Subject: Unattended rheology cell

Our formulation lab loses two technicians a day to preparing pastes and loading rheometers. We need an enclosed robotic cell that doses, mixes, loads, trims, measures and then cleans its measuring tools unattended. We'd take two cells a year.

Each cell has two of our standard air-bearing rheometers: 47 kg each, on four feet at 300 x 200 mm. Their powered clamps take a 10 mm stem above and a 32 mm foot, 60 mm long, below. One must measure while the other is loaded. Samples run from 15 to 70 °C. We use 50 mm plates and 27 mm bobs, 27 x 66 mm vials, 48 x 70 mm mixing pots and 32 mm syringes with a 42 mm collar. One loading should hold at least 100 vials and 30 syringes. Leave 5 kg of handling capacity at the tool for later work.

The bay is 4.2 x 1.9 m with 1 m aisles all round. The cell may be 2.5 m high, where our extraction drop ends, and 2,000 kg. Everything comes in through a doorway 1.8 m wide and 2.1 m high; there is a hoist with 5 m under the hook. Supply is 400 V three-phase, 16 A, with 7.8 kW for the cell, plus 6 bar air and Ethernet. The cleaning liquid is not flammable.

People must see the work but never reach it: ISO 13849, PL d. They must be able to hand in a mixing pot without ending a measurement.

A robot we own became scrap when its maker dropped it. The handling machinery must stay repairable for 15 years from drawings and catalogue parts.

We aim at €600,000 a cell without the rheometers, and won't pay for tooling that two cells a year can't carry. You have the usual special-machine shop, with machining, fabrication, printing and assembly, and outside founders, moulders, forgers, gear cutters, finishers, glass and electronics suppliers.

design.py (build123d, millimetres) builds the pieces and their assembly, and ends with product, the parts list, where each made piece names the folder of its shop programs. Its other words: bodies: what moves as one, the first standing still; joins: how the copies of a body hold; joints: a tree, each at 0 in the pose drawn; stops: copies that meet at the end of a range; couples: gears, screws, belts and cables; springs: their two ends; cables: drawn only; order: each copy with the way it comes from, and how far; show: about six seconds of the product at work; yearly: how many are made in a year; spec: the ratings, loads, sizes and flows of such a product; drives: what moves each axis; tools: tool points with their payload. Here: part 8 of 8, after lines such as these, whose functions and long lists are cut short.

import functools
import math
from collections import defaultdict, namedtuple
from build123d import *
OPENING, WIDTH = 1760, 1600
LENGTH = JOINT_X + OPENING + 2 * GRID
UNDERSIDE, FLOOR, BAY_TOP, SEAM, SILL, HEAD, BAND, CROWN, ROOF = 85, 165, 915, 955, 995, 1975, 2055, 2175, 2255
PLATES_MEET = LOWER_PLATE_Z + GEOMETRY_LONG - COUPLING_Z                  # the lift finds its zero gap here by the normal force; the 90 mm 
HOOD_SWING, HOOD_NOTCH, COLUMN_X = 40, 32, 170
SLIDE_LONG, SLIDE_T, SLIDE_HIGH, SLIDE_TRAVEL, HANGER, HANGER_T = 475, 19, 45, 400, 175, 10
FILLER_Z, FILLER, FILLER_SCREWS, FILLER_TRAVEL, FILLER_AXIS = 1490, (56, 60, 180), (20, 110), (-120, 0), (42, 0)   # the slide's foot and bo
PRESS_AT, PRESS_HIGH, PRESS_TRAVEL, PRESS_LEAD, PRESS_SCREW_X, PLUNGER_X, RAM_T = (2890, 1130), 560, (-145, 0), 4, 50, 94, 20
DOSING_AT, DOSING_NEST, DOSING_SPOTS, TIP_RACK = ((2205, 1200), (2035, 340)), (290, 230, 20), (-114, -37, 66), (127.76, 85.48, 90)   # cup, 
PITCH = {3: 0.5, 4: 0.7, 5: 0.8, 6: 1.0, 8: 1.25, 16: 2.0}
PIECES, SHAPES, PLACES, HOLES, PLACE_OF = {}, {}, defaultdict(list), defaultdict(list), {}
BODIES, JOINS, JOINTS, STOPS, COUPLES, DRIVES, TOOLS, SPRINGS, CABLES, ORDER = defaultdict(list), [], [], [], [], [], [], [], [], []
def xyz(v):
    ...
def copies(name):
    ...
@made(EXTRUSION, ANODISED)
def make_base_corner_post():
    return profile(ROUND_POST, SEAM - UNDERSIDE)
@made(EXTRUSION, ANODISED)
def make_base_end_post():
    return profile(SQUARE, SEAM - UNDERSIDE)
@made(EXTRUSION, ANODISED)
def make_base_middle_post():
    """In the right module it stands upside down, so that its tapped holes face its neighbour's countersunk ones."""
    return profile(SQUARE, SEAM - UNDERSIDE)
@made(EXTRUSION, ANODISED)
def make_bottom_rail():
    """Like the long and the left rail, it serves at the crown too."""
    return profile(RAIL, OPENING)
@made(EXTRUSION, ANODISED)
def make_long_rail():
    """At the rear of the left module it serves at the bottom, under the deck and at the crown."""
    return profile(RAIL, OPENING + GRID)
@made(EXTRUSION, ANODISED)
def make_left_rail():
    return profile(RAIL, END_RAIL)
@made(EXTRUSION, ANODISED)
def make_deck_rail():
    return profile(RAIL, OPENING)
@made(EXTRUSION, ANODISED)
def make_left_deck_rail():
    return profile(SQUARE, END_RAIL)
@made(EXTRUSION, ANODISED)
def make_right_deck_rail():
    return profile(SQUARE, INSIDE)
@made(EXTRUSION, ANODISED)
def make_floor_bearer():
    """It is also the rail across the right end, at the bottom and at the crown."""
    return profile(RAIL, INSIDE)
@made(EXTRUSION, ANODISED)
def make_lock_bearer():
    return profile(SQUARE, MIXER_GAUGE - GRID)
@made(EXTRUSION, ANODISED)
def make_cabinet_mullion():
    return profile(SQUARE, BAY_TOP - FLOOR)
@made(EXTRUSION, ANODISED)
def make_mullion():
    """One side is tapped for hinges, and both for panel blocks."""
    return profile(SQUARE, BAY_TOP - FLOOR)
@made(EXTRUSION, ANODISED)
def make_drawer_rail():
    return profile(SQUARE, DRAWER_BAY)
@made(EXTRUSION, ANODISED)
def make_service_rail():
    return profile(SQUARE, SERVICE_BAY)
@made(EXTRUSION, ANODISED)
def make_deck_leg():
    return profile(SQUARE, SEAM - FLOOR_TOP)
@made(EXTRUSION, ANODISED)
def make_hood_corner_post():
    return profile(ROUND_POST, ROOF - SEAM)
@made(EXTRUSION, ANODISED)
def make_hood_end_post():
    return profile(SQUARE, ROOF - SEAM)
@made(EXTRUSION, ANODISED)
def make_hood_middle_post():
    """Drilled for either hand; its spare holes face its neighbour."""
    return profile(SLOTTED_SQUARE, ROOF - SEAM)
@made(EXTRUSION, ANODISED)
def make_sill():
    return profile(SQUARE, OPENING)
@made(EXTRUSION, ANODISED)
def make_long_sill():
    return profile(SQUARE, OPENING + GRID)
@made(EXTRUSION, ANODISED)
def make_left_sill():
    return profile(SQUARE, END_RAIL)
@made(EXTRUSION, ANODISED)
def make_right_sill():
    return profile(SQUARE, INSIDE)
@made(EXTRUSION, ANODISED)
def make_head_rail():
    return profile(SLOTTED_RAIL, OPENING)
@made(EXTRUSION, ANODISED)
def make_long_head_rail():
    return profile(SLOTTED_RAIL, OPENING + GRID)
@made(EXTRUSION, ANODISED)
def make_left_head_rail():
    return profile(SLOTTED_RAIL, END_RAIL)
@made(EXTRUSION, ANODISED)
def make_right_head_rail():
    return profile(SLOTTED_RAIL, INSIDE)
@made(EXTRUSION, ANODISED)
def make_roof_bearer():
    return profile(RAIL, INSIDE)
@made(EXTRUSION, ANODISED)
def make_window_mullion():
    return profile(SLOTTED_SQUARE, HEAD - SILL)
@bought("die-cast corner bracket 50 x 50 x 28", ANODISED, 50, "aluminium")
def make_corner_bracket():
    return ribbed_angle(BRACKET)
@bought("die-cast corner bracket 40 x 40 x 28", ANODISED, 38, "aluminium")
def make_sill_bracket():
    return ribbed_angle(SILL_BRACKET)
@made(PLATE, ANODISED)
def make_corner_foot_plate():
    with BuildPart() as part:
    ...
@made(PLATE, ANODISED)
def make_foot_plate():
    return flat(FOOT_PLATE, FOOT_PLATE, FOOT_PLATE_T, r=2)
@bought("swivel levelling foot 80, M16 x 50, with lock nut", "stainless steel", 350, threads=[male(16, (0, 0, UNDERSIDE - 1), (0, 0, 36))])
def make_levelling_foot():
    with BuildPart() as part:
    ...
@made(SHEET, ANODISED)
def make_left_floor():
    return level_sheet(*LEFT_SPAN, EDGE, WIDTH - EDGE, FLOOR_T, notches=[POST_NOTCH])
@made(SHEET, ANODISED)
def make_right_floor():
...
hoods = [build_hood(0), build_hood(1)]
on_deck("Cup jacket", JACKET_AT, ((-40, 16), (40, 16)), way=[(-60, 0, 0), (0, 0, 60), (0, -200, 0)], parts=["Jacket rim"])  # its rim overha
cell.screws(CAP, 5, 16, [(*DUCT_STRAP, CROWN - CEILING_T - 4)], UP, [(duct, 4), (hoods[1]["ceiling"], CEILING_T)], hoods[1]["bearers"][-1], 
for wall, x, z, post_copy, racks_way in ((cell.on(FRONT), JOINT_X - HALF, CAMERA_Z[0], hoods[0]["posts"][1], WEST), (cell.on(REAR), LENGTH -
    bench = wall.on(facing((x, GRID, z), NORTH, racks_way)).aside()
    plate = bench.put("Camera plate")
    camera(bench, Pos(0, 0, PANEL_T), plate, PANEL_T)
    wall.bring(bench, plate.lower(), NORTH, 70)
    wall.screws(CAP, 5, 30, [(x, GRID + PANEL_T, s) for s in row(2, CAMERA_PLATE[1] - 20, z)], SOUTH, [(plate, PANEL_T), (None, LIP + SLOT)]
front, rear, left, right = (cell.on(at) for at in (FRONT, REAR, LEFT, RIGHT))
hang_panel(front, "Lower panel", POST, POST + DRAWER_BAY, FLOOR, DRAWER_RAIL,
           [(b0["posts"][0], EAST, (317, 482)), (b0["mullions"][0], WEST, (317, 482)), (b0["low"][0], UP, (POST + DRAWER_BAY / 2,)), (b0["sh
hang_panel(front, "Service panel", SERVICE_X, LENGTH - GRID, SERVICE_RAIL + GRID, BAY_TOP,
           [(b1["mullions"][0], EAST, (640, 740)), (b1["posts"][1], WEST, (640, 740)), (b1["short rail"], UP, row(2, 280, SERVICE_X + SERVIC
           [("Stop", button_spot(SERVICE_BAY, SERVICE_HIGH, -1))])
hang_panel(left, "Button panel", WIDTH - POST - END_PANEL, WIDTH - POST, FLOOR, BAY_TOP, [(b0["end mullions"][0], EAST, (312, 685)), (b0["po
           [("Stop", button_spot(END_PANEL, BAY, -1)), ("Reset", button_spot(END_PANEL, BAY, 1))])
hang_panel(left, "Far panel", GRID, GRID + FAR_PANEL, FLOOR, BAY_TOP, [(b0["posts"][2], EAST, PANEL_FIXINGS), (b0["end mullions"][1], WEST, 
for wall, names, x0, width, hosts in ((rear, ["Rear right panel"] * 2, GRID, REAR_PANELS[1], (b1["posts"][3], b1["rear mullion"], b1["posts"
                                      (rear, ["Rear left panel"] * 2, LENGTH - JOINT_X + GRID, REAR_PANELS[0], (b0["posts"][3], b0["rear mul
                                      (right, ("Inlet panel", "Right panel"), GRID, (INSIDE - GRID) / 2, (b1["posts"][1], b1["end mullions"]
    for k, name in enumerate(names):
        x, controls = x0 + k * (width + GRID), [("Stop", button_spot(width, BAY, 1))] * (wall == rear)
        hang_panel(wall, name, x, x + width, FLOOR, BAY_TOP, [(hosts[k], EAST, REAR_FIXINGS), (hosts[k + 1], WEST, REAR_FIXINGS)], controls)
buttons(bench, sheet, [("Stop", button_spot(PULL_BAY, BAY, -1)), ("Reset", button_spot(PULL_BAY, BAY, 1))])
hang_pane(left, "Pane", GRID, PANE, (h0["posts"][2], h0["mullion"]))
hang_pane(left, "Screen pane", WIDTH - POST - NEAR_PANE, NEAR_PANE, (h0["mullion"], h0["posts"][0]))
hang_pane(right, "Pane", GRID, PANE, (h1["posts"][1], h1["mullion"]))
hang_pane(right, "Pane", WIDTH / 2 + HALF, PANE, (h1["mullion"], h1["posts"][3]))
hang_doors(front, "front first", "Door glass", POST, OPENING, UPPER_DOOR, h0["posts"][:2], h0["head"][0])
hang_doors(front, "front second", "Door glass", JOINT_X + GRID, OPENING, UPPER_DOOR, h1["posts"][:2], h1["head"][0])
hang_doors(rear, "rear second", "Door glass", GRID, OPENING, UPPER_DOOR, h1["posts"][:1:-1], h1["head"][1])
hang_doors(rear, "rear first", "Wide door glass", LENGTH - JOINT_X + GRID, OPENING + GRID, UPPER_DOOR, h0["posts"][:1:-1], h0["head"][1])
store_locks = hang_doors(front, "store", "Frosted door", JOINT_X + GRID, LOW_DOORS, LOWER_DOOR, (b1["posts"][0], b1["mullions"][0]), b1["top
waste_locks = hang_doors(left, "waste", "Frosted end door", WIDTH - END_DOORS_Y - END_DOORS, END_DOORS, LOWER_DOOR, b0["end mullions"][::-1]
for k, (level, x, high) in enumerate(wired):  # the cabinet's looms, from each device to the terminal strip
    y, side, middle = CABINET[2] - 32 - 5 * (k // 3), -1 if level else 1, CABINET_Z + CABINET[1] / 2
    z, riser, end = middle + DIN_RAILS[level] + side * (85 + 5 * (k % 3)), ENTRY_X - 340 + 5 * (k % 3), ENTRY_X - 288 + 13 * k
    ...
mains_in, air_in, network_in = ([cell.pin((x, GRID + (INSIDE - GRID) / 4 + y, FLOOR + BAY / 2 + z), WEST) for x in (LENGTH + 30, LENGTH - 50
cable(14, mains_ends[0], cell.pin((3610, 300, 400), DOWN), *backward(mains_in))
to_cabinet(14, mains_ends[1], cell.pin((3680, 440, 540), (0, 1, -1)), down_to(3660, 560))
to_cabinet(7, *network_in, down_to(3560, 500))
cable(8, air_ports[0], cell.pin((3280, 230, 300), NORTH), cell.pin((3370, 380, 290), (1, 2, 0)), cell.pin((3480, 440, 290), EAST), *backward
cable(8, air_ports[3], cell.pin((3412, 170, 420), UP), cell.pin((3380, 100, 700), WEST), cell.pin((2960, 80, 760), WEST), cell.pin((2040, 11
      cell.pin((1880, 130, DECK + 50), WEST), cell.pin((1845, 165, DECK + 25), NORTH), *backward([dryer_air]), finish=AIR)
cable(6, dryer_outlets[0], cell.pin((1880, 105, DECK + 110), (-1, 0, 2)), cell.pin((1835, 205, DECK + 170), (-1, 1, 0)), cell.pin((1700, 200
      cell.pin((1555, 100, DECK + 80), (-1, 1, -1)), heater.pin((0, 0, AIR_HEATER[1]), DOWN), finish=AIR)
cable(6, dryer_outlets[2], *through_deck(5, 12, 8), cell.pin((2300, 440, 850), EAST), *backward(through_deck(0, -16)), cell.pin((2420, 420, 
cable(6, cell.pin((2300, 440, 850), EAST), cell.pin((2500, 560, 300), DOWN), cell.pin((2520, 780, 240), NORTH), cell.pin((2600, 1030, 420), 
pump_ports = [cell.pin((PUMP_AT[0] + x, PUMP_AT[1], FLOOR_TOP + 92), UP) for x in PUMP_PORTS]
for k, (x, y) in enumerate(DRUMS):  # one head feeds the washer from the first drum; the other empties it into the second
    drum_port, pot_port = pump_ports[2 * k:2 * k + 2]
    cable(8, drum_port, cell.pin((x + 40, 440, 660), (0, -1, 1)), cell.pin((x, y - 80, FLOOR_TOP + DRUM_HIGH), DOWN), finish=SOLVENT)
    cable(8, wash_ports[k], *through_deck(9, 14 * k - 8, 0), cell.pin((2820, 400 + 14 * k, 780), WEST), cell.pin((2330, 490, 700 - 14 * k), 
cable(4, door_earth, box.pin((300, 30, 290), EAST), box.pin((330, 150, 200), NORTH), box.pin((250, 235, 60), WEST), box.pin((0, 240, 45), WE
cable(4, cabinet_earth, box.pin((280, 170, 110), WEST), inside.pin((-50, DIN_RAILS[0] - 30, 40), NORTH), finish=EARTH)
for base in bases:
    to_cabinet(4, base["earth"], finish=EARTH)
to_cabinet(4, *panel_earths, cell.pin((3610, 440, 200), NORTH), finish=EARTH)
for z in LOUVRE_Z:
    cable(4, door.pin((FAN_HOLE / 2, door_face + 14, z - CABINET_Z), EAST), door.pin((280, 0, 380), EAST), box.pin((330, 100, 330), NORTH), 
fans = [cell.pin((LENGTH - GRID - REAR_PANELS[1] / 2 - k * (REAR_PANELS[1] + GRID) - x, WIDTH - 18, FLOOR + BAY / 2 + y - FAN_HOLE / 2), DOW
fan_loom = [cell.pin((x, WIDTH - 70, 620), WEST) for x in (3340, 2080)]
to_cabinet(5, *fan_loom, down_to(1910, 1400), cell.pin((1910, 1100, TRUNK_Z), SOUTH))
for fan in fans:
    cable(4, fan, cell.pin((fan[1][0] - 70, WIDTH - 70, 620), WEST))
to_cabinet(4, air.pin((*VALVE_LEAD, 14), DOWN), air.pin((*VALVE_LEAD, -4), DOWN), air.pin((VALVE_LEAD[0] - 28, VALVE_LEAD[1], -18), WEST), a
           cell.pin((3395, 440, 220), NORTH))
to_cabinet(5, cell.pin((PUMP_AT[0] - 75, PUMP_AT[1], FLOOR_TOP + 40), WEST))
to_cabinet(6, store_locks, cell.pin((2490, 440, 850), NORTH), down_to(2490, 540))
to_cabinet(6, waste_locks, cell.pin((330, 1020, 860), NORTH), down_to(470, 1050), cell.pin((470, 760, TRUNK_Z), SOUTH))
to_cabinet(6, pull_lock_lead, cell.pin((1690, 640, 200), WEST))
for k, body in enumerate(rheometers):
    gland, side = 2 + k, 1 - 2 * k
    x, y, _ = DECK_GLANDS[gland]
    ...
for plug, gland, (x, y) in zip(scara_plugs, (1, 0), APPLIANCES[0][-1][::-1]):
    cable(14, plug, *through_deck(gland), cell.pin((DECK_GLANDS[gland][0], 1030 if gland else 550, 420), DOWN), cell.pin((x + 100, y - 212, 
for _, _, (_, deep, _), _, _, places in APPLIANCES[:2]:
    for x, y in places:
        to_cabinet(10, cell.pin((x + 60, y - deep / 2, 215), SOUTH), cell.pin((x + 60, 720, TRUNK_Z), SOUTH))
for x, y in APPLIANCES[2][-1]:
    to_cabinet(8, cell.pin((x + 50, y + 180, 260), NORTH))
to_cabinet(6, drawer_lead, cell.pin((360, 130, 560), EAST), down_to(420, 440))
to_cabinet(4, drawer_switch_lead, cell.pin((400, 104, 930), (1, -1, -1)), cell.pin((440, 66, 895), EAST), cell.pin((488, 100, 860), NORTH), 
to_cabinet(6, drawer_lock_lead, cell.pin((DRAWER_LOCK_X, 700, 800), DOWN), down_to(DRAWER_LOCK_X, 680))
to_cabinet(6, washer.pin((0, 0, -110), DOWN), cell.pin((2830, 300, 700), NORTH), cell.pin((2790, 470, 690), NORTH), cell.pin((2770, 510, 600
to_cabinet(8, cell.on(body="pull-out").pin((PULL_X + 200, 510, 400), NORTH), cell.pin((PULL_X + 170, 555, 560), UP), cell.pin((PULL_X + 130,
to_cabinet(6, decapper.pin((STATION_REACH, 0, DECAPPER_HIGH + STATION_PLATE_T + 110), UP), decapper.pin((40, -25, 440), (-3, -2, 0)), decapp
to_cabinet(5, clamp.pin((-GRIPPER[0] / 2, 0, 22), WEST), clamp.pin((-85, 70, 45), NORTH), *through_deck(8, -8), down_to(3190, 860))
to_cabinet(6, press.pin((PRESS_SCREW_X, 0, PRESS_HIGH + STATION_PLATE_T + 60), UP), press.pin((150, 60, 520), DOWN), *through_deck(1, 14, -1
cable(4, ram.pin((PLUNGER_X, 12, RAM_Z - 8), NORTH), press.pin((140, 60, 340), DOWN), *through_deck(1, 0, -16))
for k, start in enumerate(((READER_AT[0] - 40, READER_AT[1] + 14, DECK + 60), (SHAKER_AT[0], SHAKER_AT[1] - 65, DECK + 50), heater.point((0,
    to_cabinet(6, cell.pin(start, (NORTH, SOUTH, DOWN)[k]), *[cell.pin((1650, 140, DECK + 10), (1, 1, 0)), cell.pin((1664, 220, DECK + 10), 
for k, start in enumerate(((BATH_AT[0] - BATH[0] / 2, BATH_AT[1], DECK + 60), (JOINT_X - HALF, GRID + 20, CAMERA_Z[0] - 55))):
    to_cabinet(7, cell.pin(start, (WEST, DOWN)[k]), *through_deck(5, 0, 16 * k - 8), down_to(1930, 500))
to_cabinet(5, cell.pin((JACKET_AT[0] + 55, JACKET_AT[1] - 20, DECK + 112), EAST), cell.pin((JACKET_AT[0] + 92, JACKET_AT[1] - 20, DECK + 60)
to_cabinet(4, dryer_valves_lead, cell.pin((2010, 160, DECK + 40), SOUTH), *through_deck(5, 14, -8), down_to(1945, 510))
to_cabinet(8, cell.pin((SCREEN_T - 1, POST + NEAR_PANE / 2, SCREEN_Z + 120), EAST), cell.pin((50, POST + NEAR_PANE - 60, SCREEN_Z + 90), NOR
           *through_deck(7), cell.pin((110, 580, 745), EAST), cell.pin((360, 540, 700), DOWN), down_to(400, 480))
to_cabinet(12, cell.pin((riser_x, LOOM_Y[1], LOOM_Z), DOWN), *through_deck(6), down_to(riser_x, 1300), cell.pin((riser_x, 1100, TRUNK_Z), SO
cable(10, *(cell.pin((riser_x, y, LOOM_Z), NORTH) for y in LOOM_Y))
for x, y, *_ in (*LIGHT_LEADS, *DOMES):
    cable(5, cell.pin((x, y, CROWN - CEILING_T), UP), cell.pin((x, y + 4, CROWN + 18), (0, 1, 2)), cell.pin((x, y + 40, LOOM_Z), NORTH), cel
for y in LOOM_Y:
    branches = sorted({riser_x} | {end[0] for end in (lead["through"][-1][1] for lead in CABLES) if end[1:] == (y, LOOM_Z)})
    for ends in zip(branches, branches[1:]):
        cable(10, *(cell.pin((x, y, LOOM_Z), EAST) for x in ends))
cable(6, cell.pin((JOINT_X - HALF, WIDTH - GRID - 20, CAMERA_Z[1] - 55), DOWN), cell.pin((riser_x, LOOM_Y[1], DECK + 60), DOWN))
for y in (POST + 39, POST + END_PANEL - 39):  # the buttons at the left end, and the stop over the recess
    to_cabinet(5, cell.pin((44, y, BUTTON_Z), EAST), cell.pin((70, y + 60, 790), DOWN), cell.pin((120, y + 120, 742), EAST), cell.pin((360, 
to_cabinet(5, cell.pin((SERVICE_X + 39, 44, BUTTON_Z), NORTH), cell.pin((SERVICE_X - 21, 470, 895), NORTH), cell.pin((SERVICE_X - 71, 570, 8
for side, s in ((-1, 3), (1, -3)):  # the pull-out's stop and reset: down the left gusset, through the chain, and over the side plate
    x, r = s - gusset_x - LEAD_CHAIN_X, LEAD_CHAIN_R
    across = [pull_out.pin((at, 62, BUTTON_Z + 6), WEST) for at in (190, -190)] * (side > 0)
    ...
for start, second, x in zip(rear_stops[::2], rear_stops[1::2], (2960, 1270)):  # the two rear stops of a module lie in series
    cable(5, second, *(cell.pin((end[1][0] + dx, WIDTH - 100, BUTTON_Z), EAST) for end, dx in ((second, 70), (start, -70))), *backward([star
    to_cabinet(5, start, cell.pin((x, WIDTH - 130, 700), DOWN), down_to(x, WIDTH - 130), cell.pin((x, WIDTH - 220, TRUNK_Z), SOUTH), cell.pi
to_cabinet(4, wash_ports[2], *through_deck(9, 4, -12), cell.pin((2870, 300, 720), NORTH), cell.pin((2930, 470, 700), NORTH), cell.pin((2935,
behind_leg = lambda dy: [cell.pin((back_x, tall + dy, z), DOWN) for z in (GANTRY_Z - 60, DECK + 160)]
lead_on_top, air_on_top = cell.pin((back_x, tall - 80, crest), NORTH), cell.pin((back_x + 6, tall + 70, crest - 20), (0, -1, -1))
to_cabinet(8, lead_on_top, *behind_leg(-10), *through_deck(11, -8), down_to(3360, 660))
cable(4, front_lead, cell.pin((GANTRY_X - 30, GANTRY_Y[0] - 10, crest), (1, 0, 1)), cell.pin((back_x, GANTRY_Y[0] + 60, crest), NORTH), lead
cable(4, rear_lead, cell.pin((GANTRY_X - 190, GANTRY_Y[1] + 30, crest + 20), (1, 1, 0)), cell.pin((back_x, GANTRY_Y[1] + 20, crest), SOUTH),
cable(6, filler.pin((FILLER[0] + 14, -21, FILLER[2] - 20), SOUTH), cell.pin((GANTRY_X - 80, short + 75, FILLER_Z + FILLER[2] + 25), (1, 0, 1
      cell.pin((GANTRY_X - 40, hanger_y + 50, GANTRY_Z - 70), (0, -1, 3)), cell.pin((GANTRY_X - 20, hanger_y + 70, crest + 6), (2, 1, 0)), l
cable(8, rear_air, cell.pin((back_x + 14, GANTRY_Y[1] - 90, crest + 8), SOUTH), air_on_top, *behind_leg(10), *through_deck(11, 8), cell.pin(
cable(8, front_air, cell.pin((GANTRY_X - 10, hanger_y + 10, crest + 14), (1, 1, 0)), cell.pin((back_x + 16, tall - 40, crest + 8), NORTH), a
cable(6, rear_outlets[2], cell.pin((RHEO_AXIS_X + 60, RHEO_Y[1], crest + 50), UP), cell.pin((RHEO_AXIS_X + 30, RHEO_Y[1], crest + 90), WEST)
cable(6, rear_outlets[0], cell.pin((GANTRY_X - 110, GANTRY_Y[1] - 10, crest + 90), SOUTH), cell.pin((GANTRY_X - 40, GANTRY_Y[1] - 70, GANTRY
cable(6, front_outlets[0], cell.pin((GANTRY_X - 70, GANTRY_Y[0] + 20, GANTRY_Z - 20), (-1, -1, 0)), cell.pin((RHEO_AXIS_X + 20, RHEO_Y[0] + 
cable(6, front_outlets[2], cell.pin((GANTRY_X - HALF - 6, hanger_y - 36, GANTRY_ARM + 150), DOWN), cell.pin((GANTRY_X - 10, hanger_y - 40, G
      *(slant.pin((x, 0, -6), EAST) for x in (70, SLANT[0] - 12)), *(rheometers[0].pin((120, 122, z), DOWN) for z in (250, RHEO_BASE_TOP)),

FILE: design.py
for name, entry in PIECES.items():
    tapped = [{"male": False, "d": h.tap, "pitch": PITCH[h.tap], "from": h.at, "to": xyz(Vector(h.at) + Vector(h.along) * h.tapped)} for h in HOLES[name] if h.tap]
    if tapped and "grams" in entry:
        entry["threads"] = entry.get("threads", []) + tapped

if __name__ == "__main__":
    assembly = Compound(children=[
        *copies("Base corner post"),  # Base corner post
        *copies("Base end post"),  # Base end post
        *copies("Base middle post"),  # Base middle post
        *copies("Bottom rail"),  # Bottom rail
        *copies("Long rail"),  # Long rail
        *copies("Left rail"),  # Left rail
        *copies("Deck rail"),  # Deck rail
        *copies("Left deck rail"),  # Left deck rail
        *copies("Right deck rail"),  # Right deck rail
        *copies("Floor bearer"),  # Floor bearer
        *copies("Lock bearer"),  # Lock bearer
        *copies("Cabinet mullion"),  # Cabinet mullion
        *copies("Mullion"),  # Mullion
        *copies("Drawer rail"),  # Drawer rail
        *copies("Service rail"),  # Service rail
        *copies("Deck leg"),  # Deck leg
        *copies("Hood corner post"),  # Hood corner post
        *copies("Hood end post"),  # Hood end post
        *copies("Hood middle post"),  # Hood middle post
        *copies("Sill"),  # Sill
        *copies("Long sill"),  # Long sill
        *copies("Left sill"),  # Left sill
        *copies("Right sill"),  # Right sill
        *copies("Head rail"),  # Head rail
        *copies("Long head rail"),  # Long head rail
        *copies("Left head rail"),  # Left head rail
        *copies("Right head rail"),  # Right head rail
        *copies("Roof bearer"),  # Roof bearer
        *copies("Window mullion"),  # Window mullion
        *copies("Corner bracket"),  # Corner bracket
        *copies("Sill bracket"),  # Sill bracket
        *copies("Corner foot plate"),  # Corner foot plate
        *copies("Foot plate"),  # Foot plate
        *copies("Levelling foot"),  # Levelling foot
        *copies("Left floor"),  # Left floor
        *copies("Right floor"),  # Right floor
        *copies("Front left deck"),  # Front left deck
        *copies("Rear left deck"),  # Rear left deck
        *copies("Front right deck"),  # Front right deck
        *copies("Rear right deck"),  # Rear right deck
        *copies("Left ceiling"),  # Left ceiling
        *copies("Right ceiling"),  # Right ceiling
        *copies("Left roof"),  # Left roof
        *copies("Right roof"),  # Right roof
        *copies("Ceiling rib"),  # Ceiling rib
        *copies("Roof light"),  # Roof light
        *copies("Band"),  # Band
        *copies("Long band"),  # Long band
        *copies("Left band"),  # Left band
        *copies("Right band"),  # Right band
        *copies("Lower panel"),  # Lower panel
        *copies("Service panel"),  # Service panel
        *copies("Button panel"),  # Button panel
        *copies("Far panel"),  # Far panel
        *copies("Rear left panel"),  # Rear left panel
        *copies("Rear right panel"),  # Rear right panel
        *copies("Right panel"),  # Right panel
        *copies("Inlet panel"),  # Inlet panel
        *copies("Mains gland"),  # Mains gland
        *copies("Panel block"),  # Panel block
        *copies("Door glass"),  # Door glass
        *copies("Wide door glass"),  # Wide door glass
        *copies("Frosted door"),  # Frosted door
        *copies("Frosted end door"),  # Frosted end door
        *copies("Screen pane"),  # Screen pane
        *copies("Pane"),  # Pane
        *copies("Hinge foot"),  # Hinge foot
        *copies("Hinge clamp"),  # Hinge clamp
        *copies("Pane clamp"),  # Pane clamp
        *copies("Handle"),  # Handle
        *copies("Handle bush"),  # Handle bush
        *copies("Glass bush"),  # Glass bush
        *copies("Guard lock"),  # Guard lock
        *copies("Lock plate"),  # Lock plate
        *copies("Lock actuator"),  # Lock actuator
        *copies("Actuator plate"),  # Actuator plate
        *copies("Stop plate"),  # Stop plate
        *copies("Reset plate"),  # Reset plate
        *copies("Stop mushroom"),  # Stop mushroom
        *copies("Reset button"),  # Reset button
        *copies("Contact block"),  # Contact block
        *copies("Touchscreen"),  # Touchscreen
        *copies("Edge bar"),  # Edge bar
        *copies("Screen bracket"),  # Screen bracket
        *copies("Camera"),  # Camera
        *copies("Camera plate"),  # Camera plate
        *copies("End cap"),  # End cap
        *copies("Oil plug"),  # Oil plug
        *copies("Turn motor pulley"),  # Turn motor pulley
        *copies("Stator 750 W"),  # Stator 750 W
        *copies("Rotor 750 W"),  # Rotor 750 W
        *copies("Brake and encoder 750 W"),  # Brake and encoder 750 W
        *copies("Stator 400 W"),  # Stator 400 W
        *copies("Rotor 400 W"),  # Rotor 400 W
        *copies("Brake and encoder 200 or 400 W"),  # Brake and encoder 200 or 400 W
        *copies("Stator 200 W"),  # Stator 200 W
        *copies("Rotor 200 W"),  # Rotor 200 W
        *copies("Stator 100 W"),  # Stator 100 W
        *copies("Rotor 100 W"),  # Rotor 100 W
        *copies("Brake and encoder 50 or 100 W"),  # Brake and encoder 50 or 100 W
        *copies("Stator 50 W"),  # Stator 50 W
        *copies("Rotor 50 W"),  # Rotor 50 W
        *copies("Circular spline 32x80"),  # Circular spline 32x80
        *copies("Flexspline 32x80"),  # Flexspline 32x80
        *copies("Circular spline 32x120"),  # Circular spline 32x120
        *copies("Flexspline 32x120"),  # Flexspline 32x120
        *copies("Wave generator 32"),  # Wave generator 32
        *copies("Lip seal 32"),  # Lip seal 32
        *copies("Circular spline 25x80"),  # Circular spline 25x80
        *copies("Flexspline 25x80"),  # Flexspline 25x80
        *copies("Circular spline 25x50"),  # Circular spline 25x50
        *copies("Flexspline 25x50"),  # Flexspline 25x50
        *copies("Wave generator 25"),  # Wave generator 25
        *copies("Lip seal 25"),  # Lip seal 25
        *copies("Circular spline 20x80"),  # Circular spline 20x80
        *copies("Flexspline 20x80"),  # Flexspline 20x80
        *copies("Wave generator 20"),  # Wave generator 20
        *copies("Circular spline 17x50"),  # Circular spline 17x50
        *copies("Flexspline 17x50"),  # Flexspline 17x50
        *copies("Wave generator 17"),  # Wave generator 17
        *copies("Input seal 25"),  # Input seal 25
        *copies("Input seal 14"),  # Input seal 14
        *copies("O ring 104x2"),  # O ring 104x2
        *copies("O ring 80x2"),  # O ring 80x2
        *copies("O ring 32x2"),  # O ring 32x2
        *copies("O ring 22x4"),  # O ring 22x4
        *copies("Inner ring 6812"),  # Inner ring 6812
        *copies("Outer ring 6812"),  # Outer ring 6812
        *copies("Inner ring 6808"),  # Inner ring 6808
        *copies("Outer ring 6808"),  # Outer ring 6808
        *copies("Inner ring 6805"),  # Inner ring 6805
        *copies("Outer ring 6805"),  # Outer ring 6805
        *copies("Inner ring 6901"),  # Inner ring 6901
        *copies("Outer ring 6901"),  # Outer ring 6901
        *copies("Inner ring 688"),  # Inner ring 688
        *copies("Outer ring 688"),  # Outer ring 688
        *copies("Motor pulley"),  # Motor pulley
        *copies("J3 input pulley"),  # J3 input pulley
        *copies("J5 motor pulley"),  # J5 motor pulley
        *copies("J5 input pulley"),  # J5 input pulley
        *copies("Ball nut pulley"),  # Ball nut pulley
        *copies("Spline nut pulley"),  # Spline nut pulley
        *copies("J3 belt"),  # J3 belt
        *copies("J5 belt"),  # J5 belt
        *copies("Lift belt"),  # Lift belt
        *copies("Turn belt"),  # Turn belt
        *copies("Arm base"),  # Arm base
        *copies("Shoulder"),  # Shoulder
        *copies("Upper arm"),  # Upper arm
        *copies("Elbow"),  # Elbow
        *copies("Forearm"),  # Forearm
        *copies("Wrist"),  # Wrist
        *copies("Scara base"),  # Scara base
        *copies("Scara first arm"),  # Scara first arm
        *copies("Scara second arm"),  # Scara second arm
        *copies("Key 2x2"),  # Key 2x2
        *copies("Key 4x4"),  # Key 4x4
        *copies("Large motor adapter"),  # Large motor adapter
        *copies("Middle motor adapter"),  # Middle motor adapter
        *copies("Roll motor adapter"),  # Roll motor adapter
        *copies("Small motor adapter"),  # Small motor adapter
        *copies("Turntable"),  # Turntable
        *copies("Shoulder hub"),  # Shoulder hub
        *copies("Elbow hub"),  # Elbow hub
        *copies("Wrist hub"),  # Wrist hub
        *copies("Shoulder trunnion"),  # Shoulder trunnion
        *copies("Elbow trunnion"),  # Elbow trunnion
        *copies("Wrist trunnion"),  # Wrist trunnion
        *copies("J3 input shaft"),  # J3 input shaft
        *copies("J5 input shaft"),  # J5 input shaft
        *copies("J3 retainer"),  # J3 retainer
        *copies("J5 retainer"),  # J5 retainer
        *copies("J1 wire tube"),  # J1 wire tube
        *copies("Wrist wire tube"),  # Wrist wire tube
        *copies("Slip ring case"),  # Slip ring case
        *copies("Slip ring rotor"),  # Slip ring rotor
        *copies("Forearm dowel"),  # Forearm dowel
        *copies("Forearm hub"),  # Forearm hub
        *copies("Tool spool"),  # Tool spool
        *copies("Stand post"),  # Stand post
        *copies("Motor deck post"),  # Motor deck post
        *copies("J3 motor plate"),  # J3 motor plate
        *copies("J5 motor plate"),  # J5 motor plate
        *copies("Motor deck"),  # Motor deck
        *copies("Stand plate"),  # Stand plate
        *copies("Shoulder cover"),  # Shoulder cover
        *copies("Elbow cover"),  # Elbow cover
        *copies("Forearm belt cover"),  # Forearm belt cover
        *copies("Forearm lid"),  # Forearm lid
        *copies("Elbow cap"),  # Elbow cap
        *copies("Scara cover"),  # Scara cover
        *copies("Hose guide"),  # Hose guide
        *copies("Gripper body"),  # Gripper body
        *copies("Gripper jaw"),  # Gripper jaw
        *copies("Gripper plate"),  # Gripper plate
        *copies("Tool camera"),  # Tool camera
        *copies("Finger"),  # Finger
        *copies("Finger pin"),  # Finger pin
        *copies("Finger sleeve"),  # Finger sleeve
        *copies("Plug plate"),  # Plug plate
        *copies("Robot socket"),  # Robot socket
        *copies("Robot plug"),  # Robot plug
        *copies("Backup battery"),  # Backup battery
        *copies("Board spacer"),  # Board spacer
        *copies("Encoder board"),  # Encoder board
        *copies("Quill"),  # Quill
        *copies("Nut housing"),  # Nut housing
        *copies("Spline nut"),  # Spline nut
        *copies("Ball nut"),  # Ball nut
        *copies("Quill collar"),  # Quill collar
        *copies("Pipettor"),  # Pipettor
        *copies("Valve terminal"),  # Valve terminal
        *copies("Conduit gland"),  # Conduit gland
        *copies("Track beam"),  # Track beam
        *copies("Track leg"),  # Track leg
        *copies("Drip tray"),  # Drip tray
        *copies("Chain end"),  # Chain end
        *copies("Chain bend"),  # Chain bend
        *copies("Track rail"),  # Track rail
        *copies("Track block"),  # Track block
        *copies("Track rack"),  # Track rack
        *copies("Track pinion"),  # Track pinion
        *copies("Track gearbox"),  # Track gearbox
        *copies("Planet carrier"),  # Planet carrier
        *copies("Sun coupling"),  # Sun coupling
        *copies("Carriage"),  # Carriage
        *copies("Track end"),  # Track end
        *copies("Plinth leg"),  # Plinth leg
        *copies("Plinth plate"),  # Plinth plate
        *copies("Isolator"),  # Isolator
        *copies("Stone"),  # Stone
        *copies("Rheometer base"),  # Rheometer base
        *copies("Rheometer column"),  # Rheometer column
        *copies("Lift screw"),  # Lift screw
        *copies("Rheometer head"),  # Rheometer head
        *copies("Rheometer bezel"),  # Rheometer bezel
        *copies("Rheometer display"),  # Rheometer display
        *copies("Measuring motor"),  # Measuring motor
        *copies("Spindle collet"),  # Spindle collet
        *copies("Seat collet"),  # Seat collet
        *copies("Rheometer spindle"),  # Rheometer spindle
        *copies("Peltier seat"),  # Peltier seat
        *copies("Sample hood left"),  # Sample hood left
        *copies("Sample hood right"),  # Sample hood right
        *copies("Peltier module"),  # Peltier module
        *copies("Hood servo"),  # Hood servo
        *copies("Hood servo horn"),  # Hood servo horn
        *copies("Measuring plate"),  # Measuring plate
        *copies("Measuring bob"),  # Measuring bob
        *copies("Lower plate"),  # Lower plate
        *copies("Trim ring"),  # Trim ring
        *copies("Trim pinion"),  # Trim pinion
        *copies("Blade holder"),  # Blade holder
        *copies("Blade carrier"),  # Blade carrier
        *copies("Magnet"),  # Magnet
        *copies("Trim blade"),  # Trim blade
        *copies("Stepper"),  # Stepper
        *copies("Stepper rotor"),  # Stepper rotor
        *copies("Trim motor plate"),  # Trim motor plate
        *copies("Spacer"),  # Spacer
        *copies("Slide channel"),  # Slide channel
        *copies("Slide runner"),  # Slide runner
        *copies("Side plate"),  # Side plate
        *copies("Drawer tray"),  # Drawer tray
        *copies("Drawer wall"),  # Drawer wall
        *copies("Drawer mask"),  # Drawer mask
        *copies("Safety switch"),  # Safety switch
        *copies("Mixer tray"),  # Mixer tray
        *copies("Mixer post"),  # Mixer post
        *copies("Mixer gusset"),  # Mixer gusset
        *copies("Lead chain end"),  # Lead chain end
        *copies("Lead chain bend"),  # Lead chain bend
        *copies("Drawer front"),  # Drawer front
        *copies("Mixer front"),  # Mixer front
        *copies("Gear motor"),  # Gear motor
        *copies("Gear motor shaft"),  # Gear motor shaft
        *copies("Drawer pinion"),  # Drawer pinion
        *copies("Drawer rack"),  # Drawer rack
        *copies("Drawer motor plate"),  # Drawer motor plate
        *copies("Drawer nest"),  # Drawer nest
        *copies("Mixer"),  # Mixer
        *copies("Cabinet"),  # Cabinet
        *copies("Cabinet door"),  # Cabinet door
        *copies("Dowel pin"),  # Dowel pin
        *copies("Filter fan"),  # Filter fan
        *copies("Latch"),  # Latch
        *copies("Latch cam"),  # Latch cam
        *copies("Backplate"),  # Backplate
        *copies("Din rail"),  # Din rail
        *copies("Cable bush"),  # Cable bush
        *copies("Deck grommet"),  # Deck grommet
        *copies("Earth lug"),  # Earth lug
        *copies("Isolator switch"),  # Isolator switch
        *copies("Circuit breaker"),  # Circuit breaker
        *copies("Contactor"),  # Contactor
        *copies("Power supply"),  # Power supply
        *copies("Electronic fuse"),  # Electronic fuse
        *copies("Safety controller"),  # Safety controller
        *copies("Network switch"),  # Network switch
        *copies("Motor drive"),  # Motor drive
        *copies("Terminal block"),  # Terminal block
        *copies("Robot controller"),  # Robot controller
        *copies("Computer"),  # Computer
        *copies("Circulator"),  # Circulator
        *copies("Drum"),  # Drum
        *copies("Waste bin"),  # Waste bin
        *copies("Recess box"),  # Recess box
        *copies("Air unit"),  # Air unit
        *copies("Dump valve"),  # Dump valve
        *copies("Duct"),  # Duct
        *copies("Rack post"),  # Rack post
        *copies("Rack seat"),  # Rack seat
        *copies("Rack base"),  # Rack base
        *copies("Rack top"),  # Rack top
        *copies("Syringe"),  # Syringe
        *copies("Piston"),  # Piston
        *copies("Syringe collar"),  # Syringe collar
        *copies("Vial rack"),  # Vial rack
        *copies("Vial tray"),  # Vial tray
        *copies("Small pot"),  # Small pot
        *copies("Vial"),  # Vial
        *copies("Vial cap"),  # Vial cap
        *copies("Pot"),  # Pot
        *copies("Pot lid"),  # Pot lid
        *copies("Geometry comb"),  # Geometry comb
        *copies("Hatch block"),  # Hatch block
        *copies("Reader hood"),  # Reader hood
        *copies("Barcode reader"),  # Barcode reader
        *copies("Dryer block"),  # Dryer block
        *copies("Air heater"),  # Air heater
        *copies("Shaker"),  # Shaker
        *copies("Ultrasonic bath"),  # Ultrasonic bath
        *copies("Wash pot"),  # Wash pot
        *copies("Brush spindle"),  # Brush spindle
        *copies("Hose barb"),  # Hose barb
        *copies("Level switch"),  # Level switch
        *copies("Pump"),  # Pump
        *copies("Wash brush"),  # Wash brush
        *copies("Cup jacket"),  # Cup jacket
        *copies("Jacket rim"),  # Jacket rim
        *copies("Measuring cup"),  # Measuring cup
        *copies("Dosing nest"),  # Dosing nest
        *copies("Tip rack"),  # Tip rack
        *copies("Splash guard"),  # Splash guard
        *copies("Gantry gusset"),  # Gantry gusset
        *copies("Slant guide"),  # Slant guide
        *copies("Filler cylinder"),  # Filler cylinder
        *copies("Filler rods"),  # Filler rods
        *copies("Filler jaw"),  # Filler jaw
        *copies("Filler stand"),  # Filler stand
        *copies("Follower"),  # Follower
        *copies("Gantry beam"),  # Gantry beam
        *copies("Gantry leg"),  # Gantry leg
        *copies("Gantry prop"),  # Gantry prop
        *copies("Gantry arm"),  # Gantry arm
        *copies("Decapper column"),  # Decapper column
        *copies("Press column"),  # Press column
        *copies("Decapper top"),  # Decapper top
        *copies("Float sleeve"),  # Float sleeve
        *copies("Float stem"),  # Float stem
        *copies("Float spring"),  # Float spring
        *copies("Set screw"),  # Set screw
        *copies("Cap chuck"),  # Cap chuck
        *copies("Press top"),  # Press top
        *copies("Press rail"),  # Press rail
        *copies("Press block"),  # Press block
        *copies("Ram plate"),  # Ram plate
        *copies("Press ram"),  # Press ram
        *copies("Press screw"),  # Press screw
        *copies("Screw support"),  # Screw support
        *copies("Press nut"),  # Press nut
        *copies("Syringe fork"),  # Syringe fork
        *copies("Load cell"),  # Load cell
        *copies("Countersunk screw M8x60"),  # Countersunk screw M8x60
        *copies("Button screw M8x20"),  # Button screw M8x20
        *copies("Button screw M5x12"),  # Button screw M5x12
        *copies("Countersunk screw M8x100"),  # Countersunk screw M8x100
        *copies("Cap screw M8x30"),  # Cap screw M8x30
        *copies("Countersunk screw M6x50"),  # Countersunk screw M6x50
        *copies("Cap screw M6x35"),  # Cap screw M6x35
        *copies("Cap screw M8x40"),  # Cap screw M8x40
        *copies("Nut M5"),  # Nut M5
        *copies("Cap screw M6x20"),  # Cap screw M6x20
        *copies("Countersunk screw M5x16"),  # Countersunk screw M5x16
        *copies("Countersunk screw M4x14"),  # Countersunk screw M4x14
        *copies("Countersunk screw M6x90"),  # Countersunk screw M6x90
        *copies("Cap screw M6x16"),  # Cap screw M6x16
        *copies("Cap screw M4x12"),  # Cap screw M4x12
        *copies("Cap screw M4x50"),  # Cap screw M4x50
        *copies("Cap screw M4x25"),  # Cap screw M4x25
        *copies("Countersunk screw M4x30"),  # Countersunk screw M4x30
        *copies("Countersunk screw M6x30"),  # Countersunk screw M6x30
        *copies("Countersunk screw M8x40"),  # Countersunk screw M8x40
        *copies("Button screw M3x6"),  # Button screw M3x6
        *copies("Cap screw M5x16"),  # Cap screw M5x16
        *copies("Cap screw M4x16"),  # Cap screw M4x16
        *copies("Cap screw M5x30"),  # Cap screw M5x30
        *copies("Countersunk screw M3x12"),  # Countersunk screw M3x12
        *copies("Nut M4"),  # Nut M4
        *copies("Countersunk screw M3x16"),  # Countersunk screw M3x16
    ])

product = {
    "name": "Twin rheometer cell",
    "yearly": 2,
    "pieces": {name: entry for name, entry in PIECES.items() if PLACES[name]},
    "bodies": dict(BODIES),
    "joins": JOINS,
    "joints": JOINTS,
    "stops": STOPS,
    "couples": COUPLES,
    "drives": DRIVES,
    "tools": TOOLS,
    "springs": SPRINGS,
    # Supply: 400 V 16 A, three phases, through a cord grip and the isolator, both in the earthed inlet panel, and two breakers with residual current trip to the terminal strip, which fuses each 230 V branch. 7.8 kVA at most.
    # 230 V through both contactors: arm controller (J1 to J6: 200 V, 16 A peak, 20 mm lead through the energy chain to 18 power contacts of the base's plug; its 17 signal contacts take 24 V 3 A for brakes,
    #   the gripper, and the encoders' bus by the encoder board; the track motor has its own 9 mm lead), two SCARA controllers (J1 to J4: 200 V, 6 A peak, 14 mm leads),
    #   both rheometers' drive supplies (lift and spindle, and 24 V 1.4 A for the hood's two bus servos; 7 mm leads), mixer, bath and the dryer's air heater (1.3 A, and only while its valve is open).
    #   230 V unswitched: the rheometers' electronics, which also feed their Peltier seats and the hoods' modules (24 V 1.7 A; 8 mm leads), circulators, three supplies.
    # 24 V 20 A from the first supply, through the contactors, to six motor drives: three steppers (front trim, rear trim, syringe press; 2 A each, absolute encoders in the same lead)
    #   and three gear motors (drawer, brush, decapper; 3.3 A each, 6 A peak for one at a time).
    # 24 V 2 x 20 A from the other two, by the electronic fuses, 33 A at most. Through the contactors: gripper, tool camera and pipettors (through the robots), the filler's cylinder with its built-in drive (3 A, 6 mm branch of the gantry's 8 mm lead),
    #   five valve terminals (dryer, two on the gantry, and one under each SCARA), pot clamp, shaker, pump, dump valve. Unswitched: computer, network switch with its cameras, touchscreen, four lights, six fans, jacket, reader,
    #   fourteen guard locks, the drawer's switch; the load cell, the reset buttons, and the washer's level switch, which stops the pump, go to the safety controller's fieldbus terminals.
    # 3.6 V 2.4 Ah in each robot, 0.17 mA: the encoders' turn counts while the controller is off.
    # Stop circuit: seven emergency stops (two in front, one at the left end, four at the rear) and the guard locks, two channels each, to the safety controller, which drops both contactors and so cuts every drive; the brakes then close,
    #   the gripper's screw holds its load, the collets stay shut by their springs, and the dump valve vents. The drawer counts as shut when its lock holds it in, or when its switch sees the steel rear wall before the hatch;
    #   between the two the safety controller holds the arm and its track by the arm controller's safe stop input, and only the drawer's 75 N drive moves there.
    # Earth: cabinet, cabinet door, inlet panel and both bases have a wire and a screw of their own; decks and hoods are bonded by their screws in bare threads; each bought unit by the earth core of its lead.
    # Air, 6 bar: from the inlet panel to the service unit; two branches that stay on feed the air bearings and the gantry's valves, which open the collets; the dump valve feeds the dryer's valves, and through them the SCARAs' tip ejectors.
    # Coolant: each circulator feeds one rheometer, which passes it through its Peltier seat and on through both modules of its hood.
    # Hoses and looms are drawn as cables, and a loom's branches end on it without their plugs
    "cables": CABLES,
    "order": ORDER,
    "spec": {"size": [LENGTH + 44, WIDTH + 86, ROOF + 5], "grams": 1750000, "volts": 400, "watts": 7800,
             "flows": [{"of": "solvent", "bar": 0, "in": wash_ports[0][1], "out": wash_ports[1][1], "bore": 5}]},
    "show": [
        {"move": {"drawer": SLIDE_TRAVEL, "syringe press": PRESS_TRAVEL[0], **scara_over(0, DOSING_SPOTS[1], 0), **scara_over(1, DOSING_SPOTS[1], 0),
                  **{f"{title} hood {half}": HOOD_SWING for title in ("front", "rear") for half in ("left", "right")}}, "seconds": 0.6},
        {"move": {"track": -437, "J1": -113.4, "J2": -23.8, "J3": 12.9, "J5": 10.9, "J6": 103.6, "finger 1": -2, "finger 2": -2, "rear scara J4": 90, "front scara J4": 90}, "seconds": 1},
        {"move": {"J2": -23.1, "J3": 0, "J5": 23.1, "front scara J3": -120, "rear scara J3": -120, "decapper": -360, "syringe filler": FILLER_TRAVEL[0]}, "seconds": 0.5},
        {"move": {"finger 1": -5.2, "finger 2": -5.2}, "seconds": 0.2},
        {"move": {"J2": 0, "J3": 20, "J5": -10, "front scara J3": 20, "rear scara J3": 20, "front lift": PLATES_MEET + 1}, "seconds": 0.5},
        {"move": {"track": 388, "J1": 5, "J2": -5, "J3": -10, "J4": 40, "J5": 0, "J6": 111.9, "finger 1": -2, "finger 2": -2, **scara_over(0, DOSING_SPOTS[0], 0), **scara_over(1, DOSING_SPOTS[0], 0),
                  "front trim": 360, "brush": 720, "syringe press": 0, "syringe filler": 0}, "seconds": 0.9},
        {"move": {"track": 1038, "J1": -15, "rear lift": PLATES_MEET + 1}, "seconds": 0.5},
        {"move": {"J1": -54, "J2": -25, "front scara J3": -95, "rear scara J3": -95}, "seconds": 0.3},
        {"move": {"J1": -48.2, "J2": -42.8, "J3": 9.3, "J4": 102.6, "J5": 45.7}, "seconds": 0.4},
        {"move": {"J1": -45.2, "J2": -45.8, "J3": 13.4, "J4": 103.3, "J5": 48.7, "J6": 112.4}, "seconds": 0.3},
        {"move": {"finger 1": -10.4, "finger 2": -10.4}, "seconds": 0.2},
        {"move": {"J1": -45.9, "J2": -45, "J3": 12.3, "J4": 103.2, "J5": 47.9, "J6": 112.3, "front blade": 10}, "seconds": 0.3},
        {"move": {"front hood left": 0, "front hood right": 0, "rear spindle": 180}, "seconds": 0.3},
        {"move": {"front spindle": 720, "rear trim": 360, "drawer": 0}, "seconds": 0.7}],
}
